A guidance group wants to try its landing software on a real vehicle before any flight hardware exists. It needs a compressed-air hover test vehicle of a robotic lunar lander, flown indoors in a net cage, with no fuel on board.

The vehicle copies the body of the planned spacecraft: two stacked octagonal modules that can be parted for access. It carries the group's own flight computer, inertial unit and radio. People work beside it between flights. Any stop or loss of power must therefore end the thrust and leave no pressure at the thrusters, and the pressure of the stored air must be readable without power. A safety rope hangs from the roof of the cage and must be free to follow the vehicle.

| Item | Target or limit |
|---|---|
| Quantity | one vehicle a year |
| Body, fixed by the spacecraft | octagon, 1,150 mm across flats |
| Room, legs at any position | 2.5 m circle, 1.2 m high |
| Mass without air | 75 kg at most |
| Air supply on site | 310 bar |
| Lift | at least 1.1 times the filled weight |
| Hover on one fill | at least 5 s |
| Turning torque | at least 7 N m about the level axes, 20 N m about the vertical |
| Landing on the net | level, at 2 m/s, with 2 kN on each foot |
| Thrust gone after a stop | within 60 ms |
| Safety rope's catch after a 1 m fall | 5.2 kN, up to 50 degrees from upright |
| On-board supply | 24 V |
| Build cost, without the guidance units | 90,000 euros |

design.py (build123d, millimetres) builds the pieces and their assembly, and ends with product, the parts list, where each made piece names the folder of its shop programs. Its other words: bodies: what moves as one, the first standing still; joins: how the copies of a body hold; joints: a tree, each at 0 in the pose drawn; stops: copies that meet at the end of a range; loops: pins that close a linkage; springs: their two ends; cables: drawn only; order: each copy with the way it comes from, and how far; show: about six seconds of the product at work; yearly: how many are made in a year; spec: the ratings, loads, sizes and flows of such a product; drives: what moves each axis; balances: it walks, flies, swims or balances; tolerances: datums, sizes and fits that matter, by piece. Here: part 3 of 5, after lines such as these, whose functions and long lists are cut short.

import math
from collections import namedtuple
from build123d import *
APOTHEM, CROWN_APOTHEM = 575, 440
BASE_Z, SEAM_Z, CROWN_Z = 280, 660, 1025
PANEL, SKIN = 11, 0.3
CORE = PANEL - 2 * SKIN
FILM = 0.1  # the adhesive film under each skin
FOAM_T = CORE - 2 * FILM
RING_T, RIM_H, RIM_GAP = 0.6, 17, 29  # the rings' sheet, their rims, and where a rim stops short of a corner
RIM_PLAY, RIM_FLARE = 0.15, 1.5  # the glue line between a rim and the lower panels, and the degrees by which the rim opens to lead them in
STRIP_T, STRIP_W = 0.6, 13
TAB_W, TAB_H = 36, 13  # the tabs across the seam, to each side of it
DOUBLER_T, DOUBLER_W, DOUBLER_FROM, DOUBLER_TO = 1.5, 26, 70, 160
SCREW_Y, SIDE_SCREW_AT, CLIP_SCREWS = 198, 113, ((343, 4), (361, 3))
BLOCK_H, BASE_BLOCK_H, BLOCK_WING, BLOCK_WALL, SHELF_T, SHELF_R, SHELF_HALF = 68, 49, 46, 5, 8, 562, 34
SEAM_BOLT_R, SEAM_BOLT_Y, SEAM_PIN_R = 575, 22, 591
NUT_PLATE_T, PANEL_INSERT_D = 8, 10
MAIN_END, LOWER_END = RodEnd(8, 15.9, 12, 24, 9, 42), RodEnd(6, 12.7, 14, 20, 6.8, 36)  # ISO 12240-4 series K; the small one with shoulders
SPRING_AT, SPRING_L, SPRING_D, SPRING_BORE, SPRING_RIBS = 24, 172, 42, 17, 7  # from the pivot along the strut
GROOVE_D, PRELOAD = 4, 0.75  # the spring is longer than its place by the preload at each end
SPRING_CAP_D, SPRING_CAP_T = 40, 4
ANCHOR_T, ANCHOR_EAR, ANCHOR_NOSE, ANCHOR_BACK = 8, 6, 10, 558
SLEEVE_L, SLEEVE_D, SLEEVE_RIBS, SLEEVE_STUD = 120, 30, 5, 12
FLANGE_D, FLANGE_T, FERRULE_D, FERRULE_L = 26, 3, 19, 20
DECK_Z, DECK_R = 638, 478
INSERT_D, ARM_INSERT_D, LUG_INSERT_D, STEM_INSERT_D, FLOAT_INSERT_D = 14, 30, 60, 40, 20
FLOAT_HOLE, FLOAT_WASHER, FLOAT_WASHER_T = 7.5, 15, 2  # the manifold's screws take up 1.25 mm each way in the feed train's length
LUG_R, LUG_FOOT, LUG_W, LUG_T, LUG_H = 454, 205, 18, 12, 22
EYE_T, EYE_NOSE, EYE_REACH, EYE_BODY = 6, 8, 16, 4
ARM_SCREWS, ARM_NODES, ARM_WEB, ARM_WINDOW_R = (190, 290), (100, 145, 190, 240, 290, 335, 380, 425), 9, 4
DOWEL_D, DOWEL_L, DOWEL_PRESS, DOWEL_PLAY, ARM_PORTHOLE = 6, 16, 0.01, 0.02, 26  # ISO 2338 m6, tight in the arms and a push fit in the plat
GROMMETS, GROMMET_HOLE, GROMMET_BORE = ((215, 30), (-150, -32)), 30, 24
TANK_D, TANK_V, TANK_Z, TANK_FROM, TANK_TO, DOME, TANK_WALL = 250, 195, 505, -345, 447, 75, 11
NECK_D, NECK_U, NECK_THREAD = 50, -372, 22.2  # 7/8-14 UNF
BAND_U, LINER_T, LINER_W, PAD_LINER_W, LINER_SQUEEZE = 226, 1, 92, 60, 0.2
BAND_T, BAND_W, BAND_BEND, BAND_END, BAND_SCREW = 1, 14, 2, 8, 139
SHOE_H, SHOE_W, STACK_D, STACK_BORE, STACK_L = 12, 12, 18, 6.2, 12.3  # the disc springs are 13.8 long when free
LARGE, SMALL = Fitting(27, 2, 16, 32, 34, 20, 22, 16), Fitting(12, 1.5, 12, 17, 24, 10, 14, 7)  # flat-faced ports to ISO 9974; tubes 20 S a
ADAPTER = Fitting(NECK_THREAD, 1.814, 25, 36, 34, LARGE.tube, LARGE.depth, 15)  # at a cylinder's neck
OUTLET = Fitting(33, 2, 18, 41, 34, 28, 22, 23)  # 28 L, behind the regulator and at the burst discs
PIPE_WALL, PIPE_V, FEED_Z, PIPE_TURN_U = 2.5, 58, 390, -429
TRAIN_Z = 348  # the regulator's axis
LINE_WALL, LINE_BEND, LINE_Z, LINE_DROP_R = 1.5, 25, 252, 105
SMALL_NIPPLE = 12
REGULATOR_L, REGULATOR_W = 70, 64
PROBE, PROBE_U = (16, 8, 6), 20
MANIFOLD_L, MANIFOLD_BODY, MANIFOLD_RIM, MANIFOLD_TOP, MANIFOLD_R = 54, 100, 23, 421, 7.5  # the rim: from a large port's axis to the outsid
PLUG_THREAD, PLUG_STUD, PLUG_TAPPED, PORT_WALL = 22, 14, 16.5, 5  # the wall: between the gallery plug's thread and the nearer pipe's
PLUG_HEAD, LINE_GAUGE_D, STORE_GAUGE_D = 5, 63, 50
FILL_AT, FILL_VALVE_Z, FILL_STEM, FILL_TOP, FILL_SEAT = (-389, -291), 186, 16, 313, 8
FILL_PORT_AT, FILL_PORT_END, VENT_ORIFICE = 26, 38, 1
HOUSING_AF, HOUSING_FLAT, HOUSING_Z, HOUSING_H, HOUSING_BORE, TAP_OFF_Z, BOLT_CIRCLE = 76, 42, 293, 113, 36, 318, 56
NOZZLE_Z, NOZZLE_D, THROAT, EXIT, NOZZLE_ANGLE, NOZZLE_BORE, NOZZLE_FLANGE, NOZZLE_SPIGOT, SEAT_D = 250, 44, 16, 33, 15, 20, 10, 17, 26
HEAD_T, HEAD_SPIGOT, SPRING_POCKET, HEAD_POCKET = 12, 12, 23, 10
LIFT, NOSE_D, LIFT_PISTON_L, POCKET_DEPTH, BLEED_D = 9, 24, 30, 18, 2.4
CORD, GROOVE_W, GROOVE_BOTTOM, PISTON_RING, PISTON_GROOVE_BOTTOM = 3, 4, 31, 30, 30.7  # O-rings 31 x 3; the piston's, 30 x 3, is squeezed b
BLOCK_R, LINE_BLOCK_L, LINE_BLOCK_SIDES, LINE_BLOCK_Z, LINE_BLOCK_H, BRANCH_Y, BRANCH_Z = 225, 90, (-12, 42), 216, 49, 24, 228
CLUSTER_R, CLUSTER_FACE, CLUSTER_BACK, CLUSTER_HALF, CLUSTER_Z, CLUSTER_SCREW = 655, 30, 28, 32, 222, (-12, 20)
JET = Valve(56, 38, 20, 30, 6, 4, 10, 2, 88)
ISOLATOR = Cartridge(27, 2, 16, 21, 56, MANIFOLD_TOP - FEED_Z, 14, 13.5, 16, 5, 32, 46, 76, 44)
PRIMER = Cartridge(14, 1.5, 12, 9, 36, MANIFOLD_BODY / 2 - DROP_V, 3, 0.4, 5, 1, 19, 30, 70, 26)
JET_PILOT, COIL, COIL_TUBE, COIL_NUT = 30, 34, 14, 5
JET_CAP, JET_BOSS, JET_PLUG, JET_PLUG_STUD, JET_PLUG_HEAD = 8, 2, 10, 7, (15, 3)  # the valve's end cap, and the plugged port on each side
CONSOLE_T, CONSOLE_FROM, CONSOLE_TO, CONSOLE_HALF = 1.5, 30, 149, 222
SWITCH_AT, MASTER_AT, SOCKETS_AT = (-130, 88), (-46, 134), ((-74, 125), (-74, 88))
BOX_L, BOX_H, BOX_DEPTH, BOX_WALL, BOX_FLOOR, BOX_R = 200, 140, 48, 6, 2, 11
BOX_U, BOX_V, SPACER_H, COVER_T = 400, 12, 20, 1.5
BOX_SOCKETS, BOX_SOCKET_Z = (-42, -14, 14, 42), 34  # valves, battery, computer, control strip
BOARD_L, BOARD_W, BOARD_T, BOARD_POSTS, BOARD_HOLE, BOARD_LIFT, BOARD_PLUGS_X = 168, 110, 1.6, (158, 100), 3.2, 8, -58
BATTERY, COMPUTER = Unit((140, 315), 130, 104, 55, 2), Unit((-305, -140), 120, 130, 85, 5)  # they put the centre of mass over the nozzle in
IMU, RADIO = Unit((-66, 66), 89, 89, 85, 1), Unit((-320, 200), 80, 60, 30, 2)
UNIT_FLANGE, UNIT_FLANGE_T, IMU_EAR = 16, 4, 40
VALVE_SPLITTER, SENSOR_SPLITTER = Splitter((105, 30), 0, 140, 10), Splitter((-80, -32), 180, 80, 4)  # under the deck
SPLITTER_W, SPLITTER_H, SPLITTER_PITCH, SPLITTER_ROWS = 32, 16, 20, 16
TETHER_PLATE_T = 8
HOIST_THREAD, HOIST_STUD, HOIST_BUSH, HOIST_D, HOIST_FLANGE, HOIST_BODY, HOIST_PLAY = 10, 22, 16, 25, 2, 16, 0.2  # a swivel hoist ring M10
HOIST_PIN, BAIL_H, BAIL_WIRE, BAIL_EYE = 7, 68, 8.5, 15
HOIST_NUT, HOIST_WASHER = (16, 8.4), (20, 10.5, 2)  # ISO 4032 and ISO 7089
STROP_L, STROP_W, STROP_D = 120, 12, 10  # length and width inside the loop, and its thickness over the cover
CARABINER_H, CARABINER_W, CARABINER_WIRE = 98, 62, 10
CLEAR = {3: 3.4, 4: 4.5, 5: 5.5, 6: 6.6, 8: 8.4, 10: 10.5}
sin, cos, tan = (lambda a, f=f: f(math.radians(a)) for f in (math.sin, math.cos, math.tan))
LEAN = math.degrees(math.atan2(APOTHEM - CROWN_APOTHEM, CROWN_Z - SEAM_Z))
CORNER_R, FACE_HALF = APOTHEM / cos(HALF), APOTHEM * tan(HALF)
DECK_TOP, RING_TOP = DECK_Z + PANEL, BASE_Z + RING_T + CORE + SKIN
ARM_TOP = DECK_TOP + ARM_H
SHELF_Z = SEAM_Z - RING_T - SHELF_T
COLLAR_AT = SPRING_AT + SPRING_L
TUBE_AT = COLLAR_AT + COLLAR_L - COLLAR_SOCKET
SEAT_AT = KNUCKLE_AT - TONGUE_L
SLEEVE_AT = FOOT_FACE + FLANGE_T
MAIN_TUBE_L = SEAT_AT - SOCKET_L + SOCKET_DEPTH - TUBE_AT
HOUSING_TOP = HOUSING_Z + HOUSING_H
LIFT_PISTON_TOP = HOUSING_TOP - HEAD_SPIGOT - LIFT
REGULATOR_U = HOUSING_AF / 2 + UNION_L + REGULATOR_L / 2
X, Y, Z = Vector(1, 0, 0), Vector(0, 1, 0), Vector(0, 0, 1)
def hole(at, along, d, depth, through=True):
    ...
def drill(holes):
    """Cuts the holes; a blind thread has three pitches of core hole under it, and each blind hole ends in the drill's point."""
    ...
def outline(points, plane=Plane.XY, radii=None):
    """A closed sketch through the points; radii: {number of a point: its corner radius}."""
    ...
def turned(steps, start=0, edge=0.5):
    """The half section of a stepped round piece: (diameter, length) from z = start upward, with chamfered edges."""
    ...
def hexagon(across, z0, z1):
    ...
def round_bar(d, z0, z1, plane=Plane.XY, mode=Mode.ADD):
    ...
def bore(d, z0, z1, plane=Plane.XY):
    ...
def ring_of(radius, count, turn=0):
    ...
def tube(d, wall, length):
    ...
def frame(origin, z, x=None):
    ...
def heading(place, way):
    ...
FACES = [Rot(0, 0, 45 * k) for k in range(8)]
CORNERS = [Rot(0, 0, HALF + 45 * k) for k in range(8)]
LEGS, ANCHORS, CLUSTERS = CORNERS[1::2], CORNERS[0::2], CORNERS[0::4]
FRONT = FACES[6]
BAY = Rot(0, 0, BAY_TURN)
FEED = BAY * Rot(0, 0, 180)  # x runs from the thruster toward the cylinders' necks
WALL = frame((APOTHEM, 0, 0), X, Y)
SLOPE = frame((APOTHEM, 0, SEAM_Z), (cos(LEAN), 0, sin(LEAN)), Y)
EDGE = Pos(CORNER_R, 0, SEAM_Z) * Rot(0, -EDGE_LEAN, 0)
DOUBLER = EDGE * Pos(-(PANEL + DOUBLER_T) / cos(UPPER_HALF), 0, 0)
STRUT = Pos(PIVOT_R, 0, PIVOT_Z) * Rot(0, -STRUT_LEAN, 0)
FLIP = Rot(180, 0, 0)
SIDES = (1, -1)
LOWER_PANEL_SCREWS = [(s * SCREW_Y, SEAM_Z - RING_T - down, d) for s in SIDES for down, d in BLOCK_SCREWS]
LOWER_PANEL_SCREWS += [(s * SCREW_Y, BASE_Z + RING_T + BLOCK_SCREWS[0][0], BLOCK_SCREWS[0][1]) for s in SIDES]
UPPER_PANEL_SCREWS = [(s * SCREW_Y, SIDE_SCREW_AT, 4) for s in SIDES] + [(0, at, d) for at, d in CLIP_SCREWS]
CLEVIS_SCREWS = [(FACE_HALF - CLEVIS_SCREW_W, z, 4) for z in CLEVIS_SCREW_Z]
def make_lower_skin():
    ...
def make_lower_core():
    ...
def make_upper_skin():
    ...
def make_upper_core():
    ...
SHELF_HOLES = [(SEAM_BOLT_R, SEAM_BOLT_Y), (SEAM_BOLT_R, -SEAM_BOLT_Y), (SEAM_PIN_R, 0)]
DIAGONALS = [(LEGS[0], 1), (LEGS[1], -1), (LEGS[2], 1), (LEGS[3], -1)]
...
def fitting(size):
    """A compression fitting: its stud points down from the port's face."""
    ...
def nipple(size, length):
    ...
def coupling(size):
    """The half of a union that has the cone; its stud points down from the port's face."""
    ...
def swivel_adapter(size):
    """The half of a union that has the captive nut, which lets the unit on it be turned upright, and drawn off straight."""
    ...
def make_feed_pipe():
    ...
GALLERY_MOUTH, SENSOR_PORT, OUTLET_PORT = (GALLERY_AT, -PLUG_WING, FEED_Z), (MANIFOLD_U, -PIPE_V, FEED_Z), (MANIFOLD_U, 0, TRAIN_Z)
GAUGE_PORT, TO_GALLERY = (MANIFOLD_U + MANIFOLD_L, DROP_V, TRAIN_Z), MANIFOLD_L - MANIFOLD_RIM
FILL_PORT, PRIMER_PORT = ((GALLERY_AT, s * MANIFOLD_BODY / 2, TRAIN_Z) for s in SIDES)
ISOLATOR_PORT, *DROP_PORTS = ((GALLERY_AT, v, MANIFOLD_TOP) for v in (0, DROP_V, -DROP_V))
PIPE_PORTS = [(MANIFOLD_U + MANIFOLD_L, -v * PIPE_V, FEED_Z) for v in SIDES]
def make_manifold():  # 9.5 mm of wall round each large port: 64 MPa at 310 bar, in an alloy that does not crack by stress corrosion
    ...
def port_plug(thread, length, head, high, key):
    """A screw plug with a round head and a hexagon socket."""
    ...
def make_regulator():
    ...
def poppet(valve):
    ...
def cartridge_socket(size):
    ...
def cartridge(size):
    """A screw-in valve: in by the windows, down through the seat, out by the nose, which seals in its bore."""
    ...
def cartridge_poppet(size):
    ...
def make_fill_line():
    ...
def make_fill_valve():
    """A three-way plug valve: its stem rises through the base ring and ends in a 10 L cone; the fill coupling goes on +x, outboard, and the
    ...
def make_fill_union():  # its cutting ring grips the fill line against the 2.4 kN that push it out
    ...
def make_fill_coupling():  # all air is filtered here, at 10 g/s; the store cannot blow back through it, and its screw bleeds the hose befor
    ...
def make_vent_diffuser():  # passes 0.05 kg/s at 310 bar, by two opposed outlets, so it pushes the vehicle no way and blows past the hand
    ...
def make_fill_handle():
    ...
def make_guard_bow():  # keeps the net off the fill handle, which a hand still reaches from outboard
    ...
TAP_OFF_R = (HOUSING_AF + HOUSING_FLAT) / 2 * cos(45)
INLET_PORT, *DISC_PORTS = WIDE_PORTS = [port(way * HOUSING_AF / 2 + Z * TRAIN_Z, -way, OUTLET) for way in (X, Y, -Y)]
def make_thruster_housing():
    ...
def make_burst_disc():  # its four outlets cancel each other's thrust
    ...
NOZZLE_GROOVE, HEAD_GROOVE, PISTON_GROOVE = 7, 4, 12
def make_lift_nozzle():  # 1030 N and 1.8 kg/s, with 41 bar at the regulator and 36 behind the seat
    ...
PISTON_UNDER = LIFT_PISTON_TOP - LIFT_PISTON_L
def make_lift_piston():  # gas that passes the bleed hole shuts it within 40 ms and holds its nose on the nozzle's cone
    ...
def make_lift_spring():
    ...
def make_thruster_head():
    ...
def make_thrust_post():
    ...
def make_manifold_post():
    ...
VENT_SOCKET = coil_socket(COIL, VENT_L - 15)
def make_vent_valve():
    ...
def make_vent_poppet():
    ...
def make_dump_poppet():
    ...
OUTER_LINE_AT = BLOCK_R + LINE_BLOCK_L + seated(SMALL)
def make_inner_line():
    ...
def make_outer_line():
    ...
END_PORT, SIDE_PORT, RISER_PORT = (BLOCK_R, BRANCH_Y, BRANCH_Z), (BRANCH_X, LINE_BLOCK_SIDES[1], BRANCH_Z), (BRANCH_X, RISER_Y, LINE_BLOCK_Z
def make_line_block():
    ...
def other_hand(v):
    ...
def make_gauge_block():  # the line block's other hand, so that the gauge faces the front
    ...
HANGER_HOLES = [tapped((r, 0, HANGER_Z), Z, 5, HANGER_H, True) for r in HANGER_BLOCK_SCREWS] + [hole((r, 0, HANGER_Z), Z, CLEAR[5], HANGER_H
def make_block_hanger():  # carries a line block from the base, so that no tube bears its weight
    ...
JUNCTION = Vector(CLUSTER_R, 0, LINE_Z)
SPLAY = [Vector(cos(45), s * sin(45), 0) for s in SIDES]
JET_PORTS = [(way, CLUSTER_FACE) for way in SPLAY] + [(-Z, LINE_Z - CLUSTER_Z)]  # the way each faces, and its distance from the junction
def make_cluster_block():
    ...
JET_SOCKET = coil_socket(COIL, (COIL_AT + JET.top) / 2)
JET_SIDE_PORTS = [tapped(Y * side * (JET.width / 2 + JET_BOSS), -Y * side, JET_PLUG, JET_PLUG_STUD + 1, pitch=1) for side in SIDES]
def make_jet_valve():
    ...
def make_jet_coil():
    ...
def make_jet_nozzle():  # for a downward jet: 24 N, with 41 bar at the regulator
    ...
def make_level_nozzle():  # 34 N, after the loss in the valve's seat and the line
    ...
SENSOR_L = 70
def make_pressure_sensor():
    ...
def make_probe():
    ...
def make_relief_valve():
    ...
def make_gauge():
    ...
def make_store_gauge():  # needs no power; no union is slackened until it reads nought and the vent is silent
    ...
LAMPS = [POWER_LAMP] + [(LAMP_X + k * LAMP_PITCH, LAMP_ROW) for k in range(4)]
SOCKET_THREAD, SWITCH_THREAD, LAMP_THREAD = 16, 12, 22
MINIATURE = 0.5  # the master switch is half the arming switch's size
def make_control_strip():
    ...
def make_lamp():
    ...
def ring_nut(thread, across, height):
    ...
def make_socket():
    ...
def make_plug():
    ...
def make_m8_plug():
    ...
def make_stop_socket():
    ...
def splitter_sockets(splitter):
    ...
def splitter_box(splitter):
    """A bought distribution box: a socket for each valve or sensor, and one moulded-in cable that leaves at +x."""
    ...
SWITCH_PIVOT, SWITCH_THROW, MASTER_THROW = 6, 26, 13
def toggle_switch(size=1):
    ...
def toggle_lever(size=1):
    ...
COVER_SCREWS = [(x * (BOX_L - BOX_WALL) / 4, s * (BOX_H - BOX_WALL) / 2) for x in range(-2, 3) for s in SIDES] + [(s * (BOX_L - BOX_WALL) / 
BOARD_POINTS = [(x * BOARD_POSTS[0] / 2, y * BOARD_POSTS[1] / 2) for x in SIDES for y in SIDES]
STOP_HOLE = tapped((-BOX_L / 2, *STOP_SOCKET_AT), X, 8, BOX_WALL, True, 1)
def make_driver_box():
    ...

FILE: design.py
def make_box_cover():
    with BuildPart() as part:
        with BuildSketch():
            RectangleRounded(BOX_L, BOX_H, 3)
            with Locations(COVER_SCREWS):
                Circle(CLEAR[3] / 2, mode=Mode.SUBTRACT)
        extrude(amount=COVER_T)
    return part.part


def make_driver_board():
    with BuildPart() as part:
        with BuildSketch():
            Rectangle(BOARD_L, BOARD_W)
            with Locations(BOARD_POINTS):
                Circle(BOARD_HOLE / 2, mode=Mode.SUBTRACT)
        extrude(amount=BOARD_T)
    return part.part


def make_box_spacer():
    return tube(INSERT_D, (INSERT_D - CLEAR[5]) / 2, SPACER_H)


UNIT_PLUG = 22  # how far a unit's plug stands out


def unit_plug(unit, k=0):
    """Where the k-th plug of a unit ends; z points out of it."""
    return frame((unit.length / 2 + UNIT_PLUG, 24 * (k - (unit.plugs - 1) / 2), unit.height * 0.6), X)


def unit_box(unit):
    """A bought unit on its flanges, with its plugs toward +x."""
    with BuildPart() as part:
        with BuildSketch():
            RectangleRounded(IMU_EAR if unit is IMU else unit.length, unit.width + 2 * UNIT_FLANGE, 6)
            with Locations(unit_screws(unit)):
                Circle(CLEAR[5] / 2, mode=Mode.SUBTRACT)
        extrude(amount=UNIT_FLANGE_T)
        with BuildSketch():
            Circle(unit.length / 2 - 0.5) if unit is IMU else RectangleRounded(unit.length, unit.width, 6)
        extrude(amount=unit.height)
        fillet(part.edges().group_by(Axis.Z)[-1], 3)
        for k in range(unit.plugs):
            round_bar(16, -UNIT_PLUG - 5, 0, Plane(unit_plug(unit, k)))
        if unit is RADIO:
            round_bar(8, unit.height, unit.height + 80, Plane((-25, 0, 0)))
    return part.part


TETHER_PLATE_HOLES = [hole((0, 0, TETHER_PLATE_T), -Z, CLEAR[HOIST_THREAD], TETHER_PLATE_T), *plate_holes(HUB_POINTS, TETHER_PLATE_T)]


def make_tether_plate():  # the cross's upper hub plate
    with BuildPart() as part:
        extrude(hub_outline(), TETHER_PLATE_T)
        drill(TETHER_PLATE_HOLES + dowel_holes(TETHER_PLATE_T))
    return part.part


# The hoist ring turns and leans into the line of the rope, which can slant by 50 degrees before it meets the crown. It is bolted through the plate with 16 N m, or 8 kN.
# The 5.2 kN catch at that slant pulls on the bolt with 6.5 kN, leverage included, so the bush stays seated and the thread is not bent.
HOIST_PIVOT, HOIST_CAP = HOIST_FLANGE + HOIST_BODY / 2, HOIST_FLANGE + HOIST_BODY
BAIL_R = (HOIST_D + BAIL_WIRE) / 2 + HOIST_PLAY
PIVOT_PINS = Plane((0, 0, HOIST_PIVOT), z_dir=X)


def make_hoist_bolt():  # with its bush and washer
    top = HOIST_CAP + HOIST_FLANGE + HOIST_THREAD
    with BuildPart() as part:
        revolve(turned([(HOIST_THREAD, HOIST_STUD), (HOIST_D, HOIST_FLANGE), (HOIST_BUSH, HOIST_BODY), (HOIST_D - 1, HOIST_FLANGE), (HOIST_BUSH, HOIST_THREAD)], -HOIST_STUD))
        socket(top, top - 6, 8)
    return part.part


def make_hoist_swivel():
    with BuildPart() as part:
        round_bar(HOIST_D, HOIST_FLANGE + HOIST_PLAY / 4, HOIST_CAP - HOIST_PLAY / 4)
        round_bar(HOIST_PIN, -BAIL_R - BAIL_WIRE / 2, BAIL_R + BAIL_WIRE / 2, PIVOT_PINS)
        bore(HOIST_BUSH + HOIST_PLAY / 2, 0, HOIST_CAP)
    return part.part


def make_hoist_bail():
    bow, foot = BAIL_H - BAIL_WIRE / 2 - BAIL_R, HOIST_PIVOT + BAIL_EYE / 3
    with BuildPart() as part:
        with BuildLine(Plane.XZ) as way:
            Line((BAIL_R, foot), (BAIL_R, bow))
            ThreePointArc((BAIL_R, bow), (0, bow + BAIL_R), (-BAIL_R, bow))
            Line((-BAIL_R, bow), (-BAIL_R, foot))
        with BuildSketch(Plane((BAIL_R, 0, foot))):
            Circle(BAIL_WIRE / 2)
        sweep(path=way.line)
        for side in SIDES:
            round_bar(BAIL_EYE, side * BAIL_R - (BAIL_WIRE + HOIST_PLAY) / 2, side * BAIL_R + (BAIL_WIRE + HOIST_PLAY) / 2, PIVOT_PINS)
        bore(HOIST_PIN + HOIST_PLAY / 2, -HOIST_D, HOIST_D, PIVOT_PINS)
    return part.part


def make_strop():  # an endless loop of HMPE cord in a woven chafe cover; the rigger lays it up through the bail, splices it and proof-loads the set
    r, low, high = (STROP_W + STROP_D) / 2, STROP_W / 2, STROP_L - STROP_W / 2
    with BuildPart() as part:
        with BuildLine(Plane.YZ) as way:
            Line((r, low), (r, high))
            ThreePointArc((r, high), (0, high + r), (-r, high))
            Line((-r, high), (-r, low))
            ThreePointArc((-r, low), (0, low - r), (r, low))
        with BuildSketch(Plane((0, r, low))):
            Circle(STROP_D / 2)
        sweep(path=way.line)
    return part.part


def make_carabiner():
    """It stands on its lower bow, under the middle of the upper one, as the rope holds it."""
    w, h = CARABINER_W, CARABINER_H
    with BuildPart() as part:
        with BuildLine(Plane.XZ) as way:
            FilletPolyline((-20, 0), (w - 10, 0), (18, h), (-20, h), radius=15, close=True)
        with BuildSketch(Plane.YZ):
            Circle(CARABINER_WIRE / 2)
        sweep(path=way.line, is_frenet=False)
        gate = Vector(18 - w + 10, 0, h).normalized()
        round_bar(CARABINER_WIRE + 4, 42, 70, Plane((w - 10, 0, 0), z_dir=gate))
    return part.part


# ================================================================ standard screws and nuts
def cap_screw(d, length):
    head = {3: 5.5, 4: 7, 5: 8.5, 6: 10, 8: 13}[d]
    with BuildPart() as part:
        revolve(outline([(0, -length), (d / 2, -length), (d / 2, 0), (head / 2, 0), (head / 2, 0.9 * d), (0.45 * head, d), (0, d)], Plane.XZ))
        socket(d, 0.45 * d, {3: 2.5, 4: 3, 5: 4, 6: 5, 8: 6}[d])
    return part.part


def socket(top, floor, across):
    extrude(outline(ring_of(across / 2 / cos(30), 6), Plane.XY.offset(floor)), top - floor, mode=Mode.SUBTRACT)


def button_screw(d, length):
    head, high = 1.9 * d, 0.55 * d
    with BuildPart() as part:
        revolve(outline([(0, -length), (d / 2, -length), (d / 2, 0), (head / 2, 0), (head / 2, 0.15 * high), (0.45 * head, 0.4 * high), (0.22 * head, high), (0, high)], Plane.XZ))
        socket(high, 0.4 * high, {3: 2, 4: 2.5}[d])
    return part.part


def countersunk_screw(d, length):
    head = 2.24 * d
    with BuildPart() as part:
        revolve(outline([(0, -length), (d / 2, -length), (d / 2, (d - head) / 2), (head / 2, 0), (0, 0)], Plane.XZ))
        socket(0, -0.4 * d, 2)
    return part.part


def lock_nut(d):
    across, body, height = {3: (5.5, 2.4, 4), 4: (7, 3.2, 5), 6: (10, 5.2, 7), 8: (13, 6.8, 9.2)}[d]
    with BuildPart() as part:
        hexagon(across, 0, body)
        revolve(outline([(0, body), (0.47 * across, body), (0.4 * across, height), (0, height)], Plane.XZ))
        bore(d, 0, height)
    return part.part


def make_float_washer():
    return tube(FLOAT_WASHER, (FLOAT_WASHER - 5.3) / 2, FLOAT_WASHER_T)


def o_ring(inside):
    with BuildPart() as part:
        Torus((inside + CORD) / 2, CORD / 2)
    return part.part


def washer(d, inside, thickness):
    return tube(d, (d - inside) / 2, thickness)


def dowel(d, length):
    with BuildPart() as part:
        revolve(turned([(d, length)]))
    return part.part


# ================================================================ where each copy stands
def layers(place, flipped=False):
    """Outer skin, core and inner skin of a panel whose outer face is the place's z = 0."""
    depths = ((0, SKIN), (SKIN + FILM, FOAM_T), (SKIN + CORE, SKIN))
    return [place * Pos(0, 0, -top) * Rot(0, 180, 0) if flipped else place * Pos(0, 0, -top - t) for top, t in depths]


def each(frames, *places):
    return [f * p for f in frames for p in places]


def at_points(points, z, turn=Pos()):
    return [Pos(x, y, z) * turn for x, y in points]


def into(h, above=0):
    """A screw in this hole, its head so far above the mouth."""
    return frame(h.at - h.along * above, -h.along)


def eye_strut(a, b, bolt):
    """The two eyes and the tube of a strut from a to b."""
    return frame(a, b - a, bolt), frame(b, a - b, bolt), frame(a, b - a, bolt) * Pos(0, 0, EYE_L)


def rod_end_at(ball, toward, bolt):
    back = (ball - toward).normalized()
    return frame(ball, back, bolt.cross(back))


def behind(h):
    """A nut at the far end of this hole."""
    return frame(h.at + h.along * h.depth, h.along)


def panel_screws(face, screws, d):
    return each(FACES, *(face * Pos(x, y, 0) for x, y, size in screws if size == d))


def panel_nuts(d):
    """On the doublers and clips; two screws of the front panel hold the control strip as well, and have its nuts."""
    screws = [face * SLOPE * Pos(x, y, 0) for face in FACES for x, y, size in UPPER_PANEL_SCREWS if size == d and not (face is FRONT and x)]
    return each(screws, Pos(0, 0, -PANEL - DOUBLER_T) * FLIP)


def panel_inserts(panels, screws):
    return each([core for _, core, _ in panels], *(Pos(x, y, -FILM) for x, y, _ in screws))


LOWER_LAYERS = [layers(face * WALL, k % 2 == 0) for k, face in enumerate(FACES)]
UPPER_LAYERS = [layers(face * SLOPE) for face in FACES]
BOTTOM_BLOCK, TOP_BLOCK = Pos(0, 0, BASE_Z + RING_T), Pos(0, 0, SEAM_Z - RING_T) * FLIP
CORNER_LINE = Pos(CORNER_R, 0, 0)
LOWER_TARGETS = [(6, 0, 318), (5, -202, 380), (5, 202, 380), (7, -202, 363), (7, 202, 363)]  # face, across, height
UPPER_TARGETS = [(6, -161, 280), (6, 164, 258), (5, 0, 37), (7, 0, 37)]
TAB_END = FACE_HALF - RIM_GAP - TAB_W / 2
SEAM_TABS = [(5, -TAB_END), (5, 0), (5, TAB_END), (7, 0)]  # face, across
TAB_RISE = (STRIP_T / cos(LEAN) - RIM_PLAY - RING_T / cos(RIM_FLARE)) / (tan(LEAN) - tan(RIM_FLARE))  # where the outer faces of the rim and the rim strip meet
TAB = frame((APOTHEM + STRIP_T / cos(LEAN) - TAB_RISE * tan(LEAN), 0, SEAM_Z + TAB_RISE), Y, (cos(LEAN - TAB_HALF), 0, sin(LEAN - TAB_HALF)))
BUMPER_LEG = 1
DIAGONAL_PLACES = [[leg * p for p in eye_strut(*diagonal_ends(side), X)] for leg, side in DIAGONALS]
TIE_PLACES = [[corner * p for p in eye_strut(*TIE_ENDS, Z)] for corner in ANCHORS]
TANKS = [BAY * Pos(0, v * TANK_V, TANK_Z) for v in SIDES]
BANDS = each(TANKS, *(frame((u * BAND_U, 0, 0), X, Y) for u in SIDES))
JET_FACES = [frame(JUNCTION + way * reach, way) for way, reach in JET_PORTS]
JETS = [cluster * frame(JUNCTION + way * (reach + SMALL_NIPPLE + JET.length / 2), coil, way)  # z runs along the coil
        for cluster, lower_coil in zip(CLUSTERS, SPLAY) for (way, reach), coil in zip(JET_PORTS, (Z, Z, lower_coil))]
COILS = [jet * Rot(0, 0, 90 * side) for jet, side in zip(JETS, (1, -1, 1, 1, -1, -1))]  # turned so that their sockets face inboard
VENTS = [BAY * Pos(0, 0, HOUSING_TOP + HEAD_T), CLUSTERS[1] * frame(END_PORT, -X, Z)]  # the lift thruster's pilot, and the dump valve
ISOLATION, PRIMING = FEED * frame(ISOLATOR_PORT, Z, -X), FEED * frame(PRIMER_PORT, -Y, -X)
SENSORS = [FEED * frame(SENSOR_PORT, -X), CLUSTERS[0] * frame(other_hand(END_PORT), -X)]
VALVE_SPLIT, SENSOR_SPLIT = (BAY * Pos(*splitter.at, DECK_Z) * Rot(0, 0, splitter.turn) * FLIP for splitter in SPLITTERS)
VALVE_SOCKETS = each(COILS, JET_SOCKET) + each(VENTS, VENT_SOCKET) + [ISOLATION * cartridge_socket(ISOLATOR), PRIMING * cartridge_socket(PRIMER)]
FILL = Pos(FILL_HOLE + Z * FILL_VALVE_Z) * Rot(0, 0, 180)
CONSOLE = FRONT * SLOPE * Pos(0, 0, -PANEL - DOUBLER_T - CONSOLE_T)
SWITCH, MASTER = (CONSOLE * Pos(*at, 0) for at in (SWITCH_AT, MASTER_AT))
BOX = BAY * frame((BOX_U, BOX_V + BOX_DEPTH, DECK_TOP + SPACER_H + BOX_H / 2), -Y, X)
BOARD = BOX * Pos(0, 0, BOX_FLOOR + BOARD_LIFT)
SOCKETS = each([CONSOLE], *at_points(SOCKETS_AT, CONSOLE_T)) + [BOX * frame((-BOX_L / 2, y, BOX_SOCKET_Z), -X) for y in BOX_SOCKETS]
CONNECTORS = [(f"{use} socket", f"{use} plug") for use in ("Umbilical", "Charging", "Loom", "Battery", "Computer")] + [("Socket", "Plug")]
POLES = (7, 3, 14, 2, 8, 12)  # no plug fits another's socket
STOP_SOCKET = BOX * into(STOP_HOLE)
UNIT_SEATS = {unit: BAY * Pos(*unit.at, DECK_TOP) for unit in (BATTERY, COMPUTER, RADIO)} | {IMU: BAY * Pos(0, 0, DECK_TOP) * IMU_SEAT}
HOIST_Z = ARM_TOP + TETHER_PLATE_T
HOIST = Pos(0, 0, HOIST_Z)
STROP_Z = HOIST_Z + BAIL_H - BAIL_WIRE
CARABINER_Z = STROP_Z + STROP_L - CARABINER_WIRE / 2
ANCHOR_BOLTS = [frame(anchor, (cos(45), s * sin(45), 0), Z) for anchor, s in zip(ANCHOR_POINTS, SIDES)]
ANCHOR_ENDS = [rod_end_at(bolt.position, NODE, heading(bolt, Z)) for bolt in ANCHOR_BOLTS]
LOWER_STRUTS = each(LEGS, *BRACES)
PADS = each(LEGS, Pos(NODE.X, 0, 0))
STRUTS = each(LEGS, STRUT)
FERRULE_AT = SLEEVE_AT + LOWER_TUBE_L

PLACES = {
    "Base ring": [Pos(0, 0, BASE_Z)],
    "Base core": [Pos(0, 0, BASE_Z + RING_T + FILM)],
    "Base skin": [Pos(0, 0, RING_TOP - SKIN)],
    "Lower seam ring": [Pos(0, 0, SEAM_Z) * FLIP],
    "Upper seam ring": [Pos(0, 0, SEAM_Z)],
    "Crown ring": [Pos(0, 0, CROWN_Z) * FLIP],
    "Crown core": [Pos(0, 0, CROWN_Z - RING_T - CORE + FILM)],
    "Crown skin": [Pos(0, 0, CROWN_Z - RING_T - CORE - SKIN)],
    "Lower skin": [p for outer, _, inner in LOWER_LAYERS for p in (outer, inner)],
    "Lower core": [core for _, core, _ in LOWER_LAYERS],
    "Upper skin": [p for outer, _, inner in UPPER_LAYERS for p in (outer, inner)],
    "Upper core": [core for _, core, _ in UPPER_LAYERS],
    "Rim strip": each(FACES, SLOPE),
    "Seam tab": [FACES[k] * Pos(0, across, 0) * TAB for k, across in SEAM_TABS],
    "Lower corner strip": each(ANCHORS, CORNER_LINE),
    "Leg corner strip": each(LEGS, CORNER_LINE),
    "Long edge strip": each(LEGS, EDGE),
    "Short edge strip": each(ANCHORS, EDGE),
    "Corner cap": each(CORNERS, CORNER_LINE * Pos(0, 0, BASE_Z)) + each(ANCHORS, CORNER_LINE * Pos(0, 0, SEAM_Z) * FLIP),
    "Seam cap": each(CORNERS, EDGE),
    "Brow cap": each(LEGS, EDGE),
    "Tip cap": each(ANCHORS, EDGE),
    "Corner doubler": each(CORNERS, DOUBLER),
    "Crown gusset": each(ANCHORS, DOUBLER),
    "Crown clip": each(FACES, SLOPE * frame((0, CLIP_BEND_AT, -PANEL), -Z, Y)),
    "Base block": each(CORNERS, BOTTOM_BLOCK),
    "Corner block": each(ANCHORS, TOP_BLOCK),
    "Leg block": each(LEGS, TOP_BLOCK),
    "Nut plate": each(CORNERS, Pos(0, 0, SEAM_Z + RING_T)),
    "Seam dowel": each(CLUSTERS, Pos(SEAM_PIN_R, 0, SEAM_Z + RING_T + NUT_PLATE_T - 16)),
    "Seam screw": each(CORNERS, *at_points(SHELF_HOLES[:2], SHELF_Z, FLIP)),
    "Panel insert": panel_inserts(LOWER_LAYERS, LOWER_PANEL_SCREWS + CLEVIS_SCREWS) + panel_inserts(UPPER_LAYERS, UPPER_PANEL_SCREWS),
    "Large block screw": panel_screws(WALL, LOWER_PANEL_SCREWS, 4),
    "Small block screw": panel_screws(WALL, LOWER_PANEL_SCREWS, 3),
    "Large panel screw": panel_screws(SLOPE, UPPER_PANEL_SCREWS, 4),
    "Small panel screw": panel_screws(SLOPE, UPPER_PANEL_SCREWS, 3),
    "Large panel nut": panel_nuts(4),
    "Small panel nut": panel_nuts(3),
    "Target": [FACES[k] * WALL * Pos(x, y, 0) for k, x, y in LOWER_TARGETS] + [FACES[k] * SLOPE * Pos(x, y, 0) for k, x, y in UPPER_TARGETS],

    "Leg clevis": LEGS,
    "Clevis screw": each(LEGS, *map(into, CLEVIS_HOLES[:4])),
    "Pivot bolt": each(LEGS, into(CLEVIS_HOLES[4])),
    "Pivot nut": each(LEGS, behind(CLEVIS_HOLES[4])),
    "Main rod end": STRUTS,
    "Main ball": STRUTS,
    "Main lock nut": each(STRUTS, Pos(0, 0, SPRING_CAP_T - SPRING_AT)),
    "Spring cap": each(STRUTS, Pos(0, 0, -SPRING_AT)),
    "Strut rod": each(STRUTS, Pos(0, 0, -SPRING_AT - ROD_L)),
    "Strut piston": each(STRUTS, Pos(0, 0, -SPRING_AT - ROD_L)),
    "Strut spring": each(STRUTS, Pos(0, 0, -COLLAR_AT - PRELOAD)),
    "Guide collar": each(STRUTS, Pos(0, 0, -COLLAR_AT)),
    "Main tube": each(STRUTS, Pos(0, 0, -TUBE_AT - MAIN_TUBE_L)),
    "Foot socket": each(STRUTS, Pos(0, 0, -SEAT_AT) * Rot(0, 0, 90)),
    "Foot block": LEGS,
    "Foot bolt": each(LEGS, into(FORK_HOLE)),
    "Foot nut": each(LEGS, behind(FORK_HOLE)),
    "Swivel stud": PADS,
    "Swivel socket": PADS,
    "Footpad": PADS,
    "Pad screw": each(PADS, *at_points(PAD_SCREWS, 0, FLIP)),
    "Foot bumper": [PADS[BUMPER_LEG]],
    "Anchor bolt": each(LEGS, *(bolt * Pos(0, 0, ANCHOR_GAP + ANCHOR_EAR) for bolt in ANCHOR_BOLTS)),
    "Anchor nut": each(ANCHORS, *map(behind, ANCHOR_HOLES[-2:])),
    "Lower rod end": each(LEGS, *ANCHOR_ENDS),
    "Lower ball": each(LEGS, *(bolt * Rot(90, 0, 0) for bolt in ANCHOR_BOLTS)),
    "Lower lock nut": each(LOWER_STRUTS, Pos(0, 0, FERRULE_AT + FERRULE_L)),
    "Sleeve fitting": each(LOWER_STRUTS, Pos(0, 0, SLEEVE_AT)),
    "Lower tube": each(LOWER_STRUTS, Pos(0, 0, SLEEVE_AT)),
    "Guard sleeve": each(LOWER_STRUTS, Pos(0, 0, SLEEVE_AT)),
    "Sleeve collar": each(LOWER_STRUTS, Pos(0, 0, SLEEVE_AT + SLEEVE_L)),
    "Strut ferrule": each(LOWER_STRUTS, Pos(0, 0, FERRULE_AT)),
    "Strut anchor": ANCHORS,
    "Anchor screw": each(ANCHORS, *at_points(SHELF_HOLES, BASE_Z + RING_T + SHELF_T)),

    "Deck skin": [BAY * Pos(0, 0, DECK_Z), BAY * Pos(0, 0, DECK_TOP - SKIN)],
    "Deck core": [BAY * Pos(0, 0, DECK_Z + SKIN + FILM)],
    "Through insert": each([BAY], *at_points(THROUGH_POINTS, DECK_Z + SKIN)) + [Pos(p + Z * (BASE_Z + RING_T)) for p in BOW_FEET],
    "Arm insert": each([BAY], *at_points(ARM_POINTS, DECK_Z + SKIN)),
    "Float insert": each([BAY], *at_points(MANIFOLD_POSTS, DECK_Z + SKIN)),

    "Lug insert": [Pos(p + Z * (BASE_Z + RING_T)) for p in LUG_FEET],
    "Tapped insert": each([BAY], *at_points(TAPPED_POINTS, DECK_Z + SKIN)) + [Pos(p + Z * (BASE_Z + RING_T)) for p in HANGER_FEET],
    "Stem insert": [Pos(FILL_HOLE + Z * (BASE_Z + RING_T))],
    "Grommet": each([BAY], *at_points(GROMMETS, DECK_Z)),
    "Deck arm": LEGS,
    "Hub dowel": each(LEGS, *(into(h, DOWEL_L - h.depth + 1) * FLIP for h in ARM_DOWEL_HOLES)),
    "Hub plate": [BAY * Pos(0, 0, DECK_TOP)],
    "Hub screw": each([BAY], *at_points(HUB_POINTS, DECK_Z, FLIP)),
    "Arm screw": each(LEGS, *at_points([(r, 0) for r in ARM_SCREWS], DECK_Z, FLIP)),
    "Arm bolt": each(LEGS, into(ARM_HOLES[-1])),
    "Strut lug": each(LEGS, Pos(LUG_R, 0, DECK_Z) * FLIP) + [Pos(p + Z * RING_TOP) * leg for p, leg in zip(LUG_FEET, LEGS)],
    "Deck lug screw": each(LEGS, into(ARM_HOLES[-2])),
    "Lug screw": [Pos(p + Z * BASE_Z) * FLIP for p in LUG_FEET],
    "Strut eye": [p for strut in DIAGONAL_PLACES + TIE_PLACES for p in strut[:2]],
    "Diagonal tube": [strut[2] for strut in DIAGONAL_PLACES],
    "Tie tube": [strut[2] for strut in TIE_PLACES],
    "Diagonal screw": [strut[end] * frame(X * s * EYE_T / 2, X * s) for end, s in enumerate(SIDES) for strut in DIAGONAL_PLACES],
    "Tie screw": [p * frame(-X * EYE_T / 2, -X) for strut in TIE_PLACES for p in strut[:2]],

    "Air cylinder": TANKS,
    "Cylinder adapter": each(TANKS, frame((NECK_U, 0, 0), -X)),
    "Cylinder liner": each(BANDS, Rot(0, 0, 90.5)),
    "Band liner": each(BANDS, Rot(0, 0, 90.5)),
    "Saddle": each(BANDS, Pos(), Rot(0, 180, 0)),
    "Saddle screw": each([BAY], *at_points(SADDLE_POINTS, DECK_TOP)),
    "Band": BANDS,
    "Band shoe": each(BANDS, Pos(), Rot(0, 180, 0)),
    "Band spring": each(BANDS, *(frame((s * BAND_SCREW, SHOE_TOP - SHOE_H, 0), -Y) for s in SIDES)),
    "Band screw": each(BANDS, *(frame((s * BAND_SCREW, SHOE_TOP - SHOE_H - STACK_L, 0), -Y) for s in SIDES)),
    "Feed pipe": [tank * frame((PIPE_TURN_U, 0, 0), X.cross(Vector(0, v * (PIPE_V - TANK_V), FEED_Z - TANK_Z)), X) for tank, v in zip(TANKS, SIDES)],
    "Pipe fitting": [FEED * frame(at, X) for at in PIPE_PORTS],
    "Manifold": [FEED],
    "Gallery plug": [FEED * frame(GALLERY_MOUTH, -Y)],
    "Port plug": [CLUSTERS[0] * Pos(other_hand(RISER_PORT)), CLUSTERS[1] * Pos(RISER_PORT)] + [FEED * Pos(at) for at in DROP_PORTS],
    "Store gauge": [FEED * frame(GAUGE_PORT, X, Z)],
    "Manifold post": each([BAY], *at_points(MANIFOLD_POSTS, MANIFOLD_TOP)),
    "Float washer": each([BAY], *at_points(MANIFOLD_POSTS, DECK_TOP)),
    "Manifold screw": each([BAY], *at_points(MANIFOLD_POSTS, DECK_TOP + FLOAT_WASHER_T)),
    "Isolation valve": [ISOLATION],
    "Isolation poppet": [ISOLATION],
    "Priming valve": [PRIMING],
    "Priming poppet": [PRIMING],
    "Regulator": [FEED * Pos(REGULATOR_U, 0, TRAIN_Z)],
    "Outlet coupling": [FEED * into(INLET_PORT)],
    "Outlet union": [FEED * frame((REGULATOR_U - REGULATOR_L / 2, 0, TRAIN_Z), -X)],
    "Inlet union": [FEED * frame((REGULATOR_U + REGULATOR_L / 2, 0, TRAIN_Z), X)],
    "Inlet coupling": [FEED * frame(OUTLET_PORT, -X)],
    "Burst disc": [FEED * into(h) for h in DISC_PORTS],
    "Temperature probe": [FEED * frame((REGULATOR_U, -REGULATOR_W / 2, TRAIN_Z + 12), -Y, -X), TANKS[0] * frame((PROBE_U, -TANK_D / 2, 0), -Y, -X)],
    "Fill line": [BAY],
    "Fill valve": [FILL],
    "Fill handle": [FILL],
    "Fill nut": [Pos(FILL_HOLE + Z * RING_TOP)],
    "Guard bow": [Pos(FILL_HOLE)],
    "Bow screw": [Pos(p + Z * RING_TOP) for p in BOW_FEET],
    "Fill union": [Pos(FILL_HOLE + Z * FILL_TOP)],
    "Fill coupling": [FILL * frame(X * FILL_PORT_END, X, Y)],
    "Vent diffuser": [FILL * frame(-X * FILL_PORT_END, -X, Y)],
    "Thruster housing": [FEED],
    "Lift nozzle": [BAY],
    "Lift piston": [BAY],
    "Lift spring": [Pos(0, 0, LIFT_PISTON_TOP - POCKET_DEPTH)],
    "Thruster head": [BAY],
    "O-ring": [Pos(0, 0, z + GROOVE_W / 2) for z in (HOUSING_Z + NOZZLE_GROOVE, HOUSING_TOP - HEAD_SPIGOT + HEAD_GROOVE)],
    "Piston O-ring": [Pos(0, 0, PISTON_UNDER + PISTON_GROOVE + GROOVE_W / 2)],
    "Nozzle screw": each([BAY], *at_points(BOLTS, HOUSING_Z - NOZZLE_FLANGE, FLIP)),
    "Thrust post": each([BAY], *at_points(BOLTS, HOUSING_TOP + HEAD_T)),
    "Thrust screw": each([BAY], *at_points(BOLTS, HUB_TOP)),
    "Vent valve": VENTS[:1],
    "Vent poppet": VENTS[:1],
    "Dump valve": VENTS[1:],
    "Dump poppet": VENTS[1:],
    "Line fitting": each(CLUSTERS, frame((TAP_OFF_R, 0, TAP_OFF_Z), X), frame((BLOCK_R, 0, LINE_Z), -X), frame((BLOCK_R + LINE_BLOCK_L, 0, LINE_Z), X),
                         frame((CLUSTER_R - CLUSTER_BACK, 0, LINE_Z), -X)) + [FEED * frame(FILL_PORT, Y)],
    "Inner line": CLUSTERS,
    "Outer line": each(CLUSTERS, frame((OUTER_LINE_AT, 0, LINE_Z), X)),
    "Gauge block": CLUSTERS[:1],
    "Line block": CLUSTERS[1:],
    "Block hanger": HANGER_FRAMES,
    "Line block screw": each(HANGER_FRAMES, *(into(h, LINE_BLOCK_H) for h in HANGER_HOLES[:2])),
    "Hanger screw": each(HANGER_FRAMES, *map(into, HANGER_HOLES[2:])),
    "Pressure sensor": SENSORS,
    "Gauge": [CLUSTERS[0] * frame(other_hand(SIDE_PORT), -Y, Z)],
    "Relief valve": [CLUSTERS[1] * frame(SIDE_PORT, Y)],
    "Cluster block": CLUSTERS,
    "Cluster screw": each(CLUSTERS, *at_points(CLUSTER_SCREWS, BASE_Z)),
    "Small nipple": each(CLUSTERS, *JET_FACES),
    "Jet valve": JETS,
    "Blanking screw": each(JETS, *map(into, JET_SIDE_PORTS)),
    "Jet coil": COILS,
    "Coil nut": each(JETS, Pos(0, 0, JET.top)),
    "Jet poppet": JETS,
    "Jet nozzle": each(JETS[2::3], frame(X * JET.length / 2, X, Y)),
    "Level nozzle": each(JETS[:2] + JETS[3:5], frame(X * JET.length / 2, X, Y)),

    "Control strip": [CONSOLE],
    "Strip nut": each([CONSOLE], *at_points([(s * SCREW_Y, SIDE_SCREW_AT) for s in SIDES], 0, FLIP)),
    "Orange lamp": each([CONSOLE], *at_points(LAMPS[:1], CONSOLE_T)),
    "Green lamp": each([CONSOLE], *at_points(LAMPS[1:3], CONSOLE_T)),
    "Yellow lamp": each([CONSOLE], *at_points(LAMPS[3:], CONSOLE_T)),
    "Lamp nut": each([CONSOLE], *at_points(LAMPS, 0, FLIP)),
    "Arming switch": [SWITCH],
    "Arming lever": [SWITCH * Pos(0, 0, SWITCH_PIVOT) * Rot(SWITCH_THROW, 0, 0)],
    "Switch nut": [SWITCH * Pos(0, 0, CONSOLE_T)],
    "Master switch": [MASTER],
    "Master lever": [MASTER * Pos(0, 0, SWITCH_PIVOT) * Rot(MASTER_THROW, 0, 0)],
    "Master nut": [MASTER * Pos(0, 0, CONSOLE_T)],
    **{piece: [place] for pair, place in zip(CONNECTORS, SOCKETS) for piece in pair},
    "Socket nut": each([CONSOLE], *at_points(SOCKETS_AT, 0, FLIP)),
    "Stop socket": [STOP_SOCKET],
    "Stop plug": [STOP_SOCKET],
    "Valve splitter": [VALVE_SPLIT],
    "Sensor splitter": [SENSOR_SPLIT],
    "Splitter screw": each([BAY], *at_points(SPLITTER_POINTS, DECK_Z - SPLITTER_H, FLIP)),
    "Coil plug": VALVE_SOCKETS + each([VALVE_SPLIT], *splitter_sockets(VALVE_SPLITTER)),
    "Sensor plug": each(SENSORS, Pos(0, 0, SENSOR_L)) + each([SENSOR_SPLIT], *splitter_sockets(SENSOR_SPLITTER)),
    "Driver box": [BOX],
    "Box cover": [BOX * Pos(0, 0, BOX_DEPTH)],
    "Cover screw": each([BOX], *at_points(COVER_SCREWS, BOX_DEPTH + COVER_T)),
    "Driver board": [BOARD],
    "Board screw": each([BOARD], *at_points(BOARD_POINTS, BOARD_T)),
    "Box spacer": each([BAY], *at_points(BOX_POINTS, DECK_TOP)),
    "Box screw": each([BAY], *at_points(BOX_POINTS, DECK_Z, FLIP)),
    "Battery": [UNIT_SEATS[BATTERY]],
    "Flight computer": [UNIT_SEATS[COMPUTER]],
    "Inertial unit": [UNIT_SEATS[IMU]],
    "Radio": [UNIT_SEATS[RADIO]],
    "Unit screw": [seat * Pos(x, y, UNIT_FLANGE_T) for unit, seat in UNIT_SEATS.items() if unit is not IMU for x, y in unit_screws(unit)],
    "Seat screw": each([BAY], *at_points(IMU_POINTS, HUB_TOP + UNIT_FLANGE_T)),
    "Tether plate": [BAY * Pos(0, 0, ARM_TOP)],
    "Tether screw": each([BAY], *at_points(HUB_POINTS, HOIST_Z)),
    "Hoist bolt": [HOIST],
    "Hoist swivel": [HOIST],
    "Hoist bail": [HOIST],
    "Hoist washer": [Pos(0, 0, ARM_TOP) * FLIP],
    "Hoist nut": [Pos(0, 0, ARM_TOP - HOIST_WASHER[2]) * FLIP],
    "Strop": [Pos(0, 0, STROP_Z)],
    "Carabiner": [Pos(0, 0, CARABINER_Z)],
}


def copies(name, shape):
    return [place * shape for place in PLACES[name]]


if __name__ == "__main__":
    assembly = Compound(children=[
        *copies("Base ring", make_base_ring()),  # Base ring
        *copies("Base core", make_base_core()),  # Base core
        *copies("Base skin", make_base_skin()),  # Base skin
        *copies("Lower seam ring", make_lower_seam_ring()),  # Lower seam ring
        *copies("Upper seam ring", make_upper_seam_ring()),  # Upper seam ring
        *copies("Crown ring", make_crown_ring()),  # Crown ring
        *copies("Crown core", make_crown_core()),  # Crown core
        *copies("Crown skin", make_crown_skin()),  # Crown skin
        *copies("Lower skin", make_lower_skin()),  # Lower skin
        *copies("Lower core", make_lower_core()),  # Lower core
        *copies("Upper skin", make_upper_skin()),  # Upper skin
        *copies("Upper core", make_upper_core()),  # Upper core
        *copies("Rim strip", make_rim_strip()),  # Rim strip
        *copies("Seam tab", make_seam_tab()),  # Seam tab
        *copies("Lower corner strip", make_lower_corner_strip()),  # Lower corner strip
        *copies("Leg corner strip", make_leg_corner_strip()),  # Leg corner strip
        *copies("Long edge strip", make_long_edge_strip()),  # Long edge strip
        *copies("Short edge strip", make_short_edge_strip()),  # Short edge strip
        *copies("Corner cap", make_corner_cap()),  # Corner cap
        *copies("Seam cap", make_seam_cap()),  # Seam cap
        *copies("Brow cap", make_brow_cap()),  # Brow cap
        *copies("Tip cap", make_tip_cap()),  # Tip cap
        *copies("Corner doubler", make_corner_doubler()),  # Corner doubler
        *copies("Crown gusset", make_crown_gusset()),  # Crown gusset
        *copies("Crown clip", make_crown_clip()),  # Crown clip
        *copies("Base block", make_base_block()),  # Base block
        *copies("Corner block", make_corner_block()),  # Corner block
        *copies("Leg block", make_leg_block()),  # Leg block
        *copies("Nut plate", make_nut_plate()),  # Nut plate
        *copies("Seam dowel", dowel(5, 16)),  # Seam dowel
        *copies("Seam screw", cap_screw(5, 20)),  # Seam screw
        *copies("Panel insert", make_panel_insert()),  # Panel insert
        *copies("Large block screw", button_screw(4, 16)),  # Large block screw
        *copies("Small block screw", button_screw(3, 16)),  # Small block screw
        *copies("Large panel screw", button_screw(4, 20)),  # Large panel screw
        *copies("Small panel screw", button_screw(3, 20)),  # Small panel screw
        *copies("Large panel nut", lock_nut(4)),  # Large panel nut
        *copies("Small panel nut", lock_nut(3)),  # Small panel nut
        *copies("Target", make_target()),  # Target
        *copies("Leg clevis", make_leg_clevis()),  # Leg clevis
        *copies("Clevis screw", cap_screw(4, 20)),  # Clevis screw
        *copies("Pivot bolt", cap_screw(8, 35)),  # Pivot bolt
        *copies("Pivot nut", lock_nut(8)),  # Pivot nut
        *copies("Main rod end", rod_end(MAIN_END)),  # Main rod end
        *copies("Main ball", rod_end_ball(MAIN_END)),  # Main ball
        *copies("Main lock nut", ring_nut(8, 13, 4)),  # Main lock nut
        *copies("Spring cap", make_spring_cap()),  # Spring cap
        *copies("Strut rod", make_strut_rod()),  # Strut rod
        *copies("Strut piston", make_strut_piston()),  # Strut piston
        *copies("Strut spring", make_strut_spring()),  # Strut spring
        *copies("Guide collar", make_guide_collar()),  # Guide collar
        *copies("Main tube", make_main_tube()),  # Main tube
        *copies("Foot socket", make_foot_socket()),  # Foot socket
        *copies("Foot block", make_foot_block()),  # Foot block
        *copies("Foot bolt", cap_screw(6, 35)),  # Foot bolt
        *copies("Foot nut", lock_nut(6)),  # Foot nut
        *copies("Swivel stud", make_swivel_stud()),  # Swivel stud
        *copies("Swivel socket", make_swivel_socket()),  # Swivel socket
        *copies("Footpad", make_footpad()),  # Footpad
        *copies("Pad screw", countersunk_screw(3, 8)),  # Pad screw
        *copies("Foot bumper", make_foot_bumper()),  # Foot bumper
        *copies("Anchor bolt", cap_screw(6, 35)),  # Anchor bolt
        *copies("Anchor nut", lock_nut(6)),  # Anchor nut
        *copies("Lower rod end", rod_end(LOWER_END)),  # Lower rod end
        *copies("Lower ball", rod_end_ball(LOWER_END)),  # Lower ball
        *copies("Lower lock nut", ring_nut(6, 10, 3)),  # Lower lock nut
        *copies("Sleeve fitting", make_sleeve_fitting()),  # Sleeve fitting
        *copies("Lower tube", make_lower_tube()),  # Lower tube
        *copies("Guard sleeve", make_guard_sleeve()),  # Guard sleeve
        *copies("Sleeve collar", make_sleeve_collar()),  # Sleeve collar
        *copies("Strut ferrule", make_strut_ferrule()),  # Strut ferrule
        *copies("Strut anchor", make_strut_anchor()),  # Strut anchor
        *copies("Anchor screw", cap_screw(5, 16)),  # Anchor screw
        *copies("Deck skin", make_deck_skin()),  # Deck skin
        *copies("Deck core", make_deck_core()),  # Deck core
        *copies("Through insert", make_through_insert()),  # Through insert
        *copies("Arm insert", make_arm_insert()),  # Arm insert
        *copies("Float insert", make_float_insert()),  # Float insert
        *copies("Lug insert", make_lug_insert()),  # Lug insert
        *copies("Tapped insert", make_tapped_insert()),  # Tapped insert
        *copies("Stem insert", make_stem_insert()),  # Stem insert
        *copies("Grommet", make_grommet()),  # Grommet
        *copies("Deck arm", make_deck_arm()),  # Deck arm
        *copies("Hub dowel", dowel(DOWEL_D, DOWEL_L)),  # Hub dowel
        *copies("Hub plate", make_hub_plate()),  # Hub plate
        *copies("Hub screw", cap_screw(5, 25)),  # Hub screw
        *copies("Arm screw", cap_screw(5, 20)),  # Arm screw
        *copies("Arm bolt", cap_screw(5, 25)),  # Arm bolt
        *copies("Strut lug", make_strut_lug()),  # Strut lug
        *copies("Deck lug screw", cap_screw(5, 60)),  # Deck lug screw
        *copies("Lug screw", cap_screw(5, 20)),  # Lug screw
        *copies("Strut eye", make_strut_eye()),  # Strut eye
        *copies("Diagonal tube", make_diagonal_tube()),  # Diagonal tube
        *copies("Tie tube", make_tie_tube()),  # Tie tube
        *copies("Diagonal screw", cap_screw(5, 16)),  # Diagonal screw
        *copies("Tie screw", cap_screw(5, 12)),  # Tie screw
        *copies("Air cylinder", make_cylinder()),  # Air cylinder
        *copies("Cylinder adapter", fitting(ADAPTER)),  # Cylinder adapter
        *copies("Cylinder liner", make_cylinder_liner()),  # Cylinder liner
        *copies("Band liner", make_band_liner()),  # Band liner
        *copies("Saddle", make_saddle()),  # Saddle
        *copies("Saddle screw", cap_screw(5, 20)),  # Saddle screw
        *copies("Band", make_band()),  # Band
        *copies("Band shoe", make_band_shoe()),  # Band shoe
        *copies("Band spring", make_band_spring()),  # Band spring
        *copies("Band screw", cap_screw(6, 40)),  # Band screw
        *copies("Feed pipe", make_feed_pipe()),  # Feed pipe
        *copies("Pipe fitting", fitting(LARGE)),  # Pipe fitting
        *copies("Manifold", make_manifold()),  # Manifold
        *copies("Gallery plug", port_plug(PLUG_THREAD, PLUG_STUD, 27, PLUG_HEAD, 10)),  # Gallery plug
        *copies("Port plug", port_plug(SMALL.thread, SMALL.stud, 17, PLUG_HEAD, 6)),  # Port plug
        *copies("Store gauge", make_store_gauge()),  # Store gauge
        *copies("Manifold post", make_manifold_post()),  # Manifold post
        *copies("Float washer", make_float_washer()),  # Float washer
        *copies("Manifold screw", cap_screw(5, 25)),  # Manifold screw
        *copies("Isolation valve", cartridge(ISOLATOR)),  # Isolation valve
        *copies("Isolation poppet", cartridge_poppet(ISOLATOR)),  # Isolation poppet
        *copies("Priming valve", cartridge(PRIMER)),  # Priming valve
        *copies("Priming poppet", cartridge_poppet(PRIMER)),  # Priming poppet
        *copies("Regulator", make_regulator()),  # Regulator
        *copies("Outlet coupling", coupling(OUTLET)),  # Outlet coupling
        *copies("Outlet union", swivel_adapter(OUTLET)),  # Outlet union
        *copies("Inlet union", swivel_adapter(LARGE)),  # Inlet union
        *copies("Inlet coupling", coupling(LARGE)),  # Inlet coupling
        *copies("Burst disc", make_burst_disc()),  # Burst disc
        *copies("Temperature probe", make_probe()),  # Temperature probe
        *copies("Fill line", make_fill_line()),  # Fill line
        *copies("Fill valve", make_fill_valve()),  # Fill valve
        *copies("Fill handle", make_fill_handle()),  # Fill handle
        *copies("Fill nut", ring_nut(FILL_STEM, 24, 6)),  # Fill nut
        *copies("Guard bow", make_guard_bow()),  # Guard bow
        *copies("Bow screw", cap_screw(5, 16)),  # Bow screw
        *copies("Fill union", make_fill_union()),  # Fill union
        *copies("Fill coupling", make_fill_coupling()),  # Fill coupling
        *copies("Vent diffuser", make_vent_diffuser()),  # Vent diffuser
        *copies("Thruster housing", make_thruster_housing()),  # Thruster housing
        *copies("Lift nozzle", make_lift_nozzle()),  # Lift nozzle
        *copies("Lift piston", make_lift_piston()),  # Lift piston
        *copies("Lift spring", make_lift_spring()),  # Lift spring
        *copies("Thruster head", make_thruster_head()),  # Thruster head
        *copies("O-ring", o_ring(GROOVE_BOTTOM)),  # O-ring
        *copies("Piston O-ring", o_ring(PISTON_RING)),  # Piston O-ring
        *copies("Nozzle screw", cap_screw(6, 20)),  # Nozzle screw
        *copies("Thrust post", make_thrust_post()),  # Thrust post
        *copies("Thrust screw", cap_screw(5, 30)),  # Thrust screw
        *copies("Vent valve", make_vent_valve()),  # Vent valve
        *copies("Vent poppet", make_vent_poppet()),  # Vent poppet
        *copies("Dump valve", make_vent_valve()),  # Dump valve
        *copies("Dump poppet", make_dump_poppet()),  # Dump poppet
        *copies("Line fitting", fitting(SMALL)),  # Line fitting

        *copies("Inner line", make_inner_line()),  # Inner line
        *copies("Outer line", make_outer_line()),  # Outer line
        *copies("Gauge block", make_gauge_block()),  # Gauge block
        *copies("Line block", make_line_block()),  # Line block
        *copies("Block hanger", make_block_hanger()),  # Block hanger
        *copies("Line block screw", cap_screw(5, 60)),  # Line block screw
        *copies("Hanger screw", cap_screw(5, 25)),  # Hanger screw
        *copies("Pressure sensor", make_pressure_sensor()),  # Pressure sensor
        *copies("Gauge", make_gauge()),  # Gauge
        *copies("Relief valve", make_relief_valve()),  # Relief valve
        *copies("Cluster block", make_cluster_block()),  # Cluster block
        *copies("Cluster screw", cap_screw(5, 16)),  # Cluster screw
        *copies("Small nipple", nipple(SMALL, SMALL_NIPPLE)),  # Small nipple
        *copies("Jet valve", make_jet_valve()),  # Jet valve
        *copies("Blanking screw", port_plug(JET_PLUG, JET_PLUG_STUD, *JET_PLUG_HEAD, 5)),  # Blanking screw
        *copies("Jet coil", make_jet_coil()),  # Jet coil
        *copies("Coil nut", ring_nut(COIL_TUBE, 19, COIL_NUT)),  # Coil nut
        *copies("Jet poppet", poppet(JET)),  # Jet poppet
        *copies("Jet nozzle", make_jet_nozzle()),  # Jet nozzle
        *copies("Level nozzle", make_level_nozzle()),  # Level nozzle
        *copies("Control strip", make_control_strip()),  # Control strip
        *copies("Strip nut", ring_nut(4, 7, 3.2)),  # Strip nut
        *copies("Orange lamp", make_lamp()),  # Orange lamp
        *copies("Green lamp", make_lamp()),  # Green lamp
        *copies("Yellow lamp", make_lamp()),  # Yellow lamp
        *copies("Lamp nut", ring_nut(LAMP_THREAD, 27, 5)),  # Lamp nut
        *copies("Arming switch", toggle_switch()),  # Arming switch
        *copies("Arming lever", toggle_lever()),  # Arming lever
        *copies("Switch nut", ring_nut(SWITCH_THREAD, 15, 3)),  # Switch nut
        *copies("Master switch", toggle_switch(MINIATURE)),  # Master switch
        *copies("Master lever", toggle_lever(MINIATURE)),  # Master lever
        *copies("Master nut", ring_nut(MINIATURE * SWITCH_THREAD, 9, 2)),  # Master nut
        *copies("Umbilical socket", make_socket()),  # Umbilical socket
        *copies("Umbilical plug", make_plug()),  # Umbilical plug
        *copies("Charging socket", make_socket()),  # Charging socket
        *copies("Charging plug", make_plug()),  # Charging plug
        *copies("Loom socket", make_socket()),  # Loom socket
        *copies("Loom plug", make_plug()),  # Loom plug
        *copies("Battery socket", make_socket()),  # Battery socket
        *copies("Battery plug", make_plug()),  # Battery plug
        *copies("Computer socket", make_socket()),  # Computer socket
        *copies("Computer plug", make_plug()),  # Computer plug
        *copies("Socket", make_socket()),  # Socket
        *copies("Socket nut", ring_nut(SOCKET_THREAD, 20, 3)),  # Socket nut
        *copies("Plug", make_plug()),  # Plug
        *copies("Stop socket", make_stop_socket()),  # Stop socket
        *copies("Stop plug", make_m8_plug()),  # Stop plug
        *copies("Valve splitter", splitter_box(VALVE_SPLITTER)),  # Valve splitter
        *copies("Sensor splitter", splitter_box(SENSOR_SPLITTER)),  # Sensor splitter
        *copies("Splitter screw", cap_screw(5, 25)),  # Splitter screw
        *copies("Coil plug", make_m8_plug()),  # Coil plug
        *copies("Sensor plug", make_m8_plug()),  # Sensor plug
        *copies("Driver box", make_driver_box()),  # Driver box
        *copies("Box cover", make_box_cover()),  # Box cover
        *copies("Cover screw", button_screw(3, 8)),  # Cover screw
        *copies("Driver board", make_driver_board()),  # Driver board
        *copies("Board screw", cap_screw(3, 8)),  # Board screw
        *copies("Box spacer", make_box_spacer()),  # Box spacer
        *copies("Box screw", cap_screw(5, 40)),  # Box screw
        *copies("Battery", unit_box(BATTERY)),  # Battery
        *copies("Flight computer", unit_box(COMPUTER)),  # Flight computer
        *copies("Inertial unit", unit_box(IMU)),  # Inertial unit
        *copies("Radio", unit_box(RADIO)),  # Radio
        *copies("Unit screw", cap_screw(5, 12)),  # Unit screw
        *copies("Seat screw", cap_screw(5, 20)),  # Seat screw
        *copies("Tether plate", make_tether_plate()),  # Tether plate
        *copies("Tether screw", cap_screw(5, 16)),  # Tether screw
        *copies("Hoist bolt", make_hoist_bolt()),  # Hoist bolt
        *copies("Hoist swivel", make_hoist_swivel()),  # Hoist swivel
        *copies("Hoist bail", make_hoist_bail()),  # Hoist bail
        *copies("Hoist washer", washer(*HOIST_WASHER)),  # Hoist washer
        *copies("Hoist nut", ring_nut(HOIST_THREAD, *HOIST_NUT)),  # Hoist nut
        *copies("Strop", make_strop()),  # Strop
        *copies("Carabiner", make_carabiner()),  # Carabiner
    ])


# ================================================================ the product
def name(piece, k=0):
    return f"{piece}-{k + 1}"


def names(piece, which=None):
    return [name(piece, k) for k in (range(len(PLACES[piece])) if which is None else which)]


def share(piece, k, parts):
    """The k-th of so many equal shares of a piece's copies."""
    count = len(PLACES[piece]) // parts
    return range(k * count, (k + 1) * count)


def thread(male, d, pitch, start, end):
    return {"male": male, "d": d, "pitch": pitch, "from": list(start), "to": list(end)}


def outside(d, pitch, z0, z1):
    return thread(True, d, pitch, Z * z0, Z * z1)
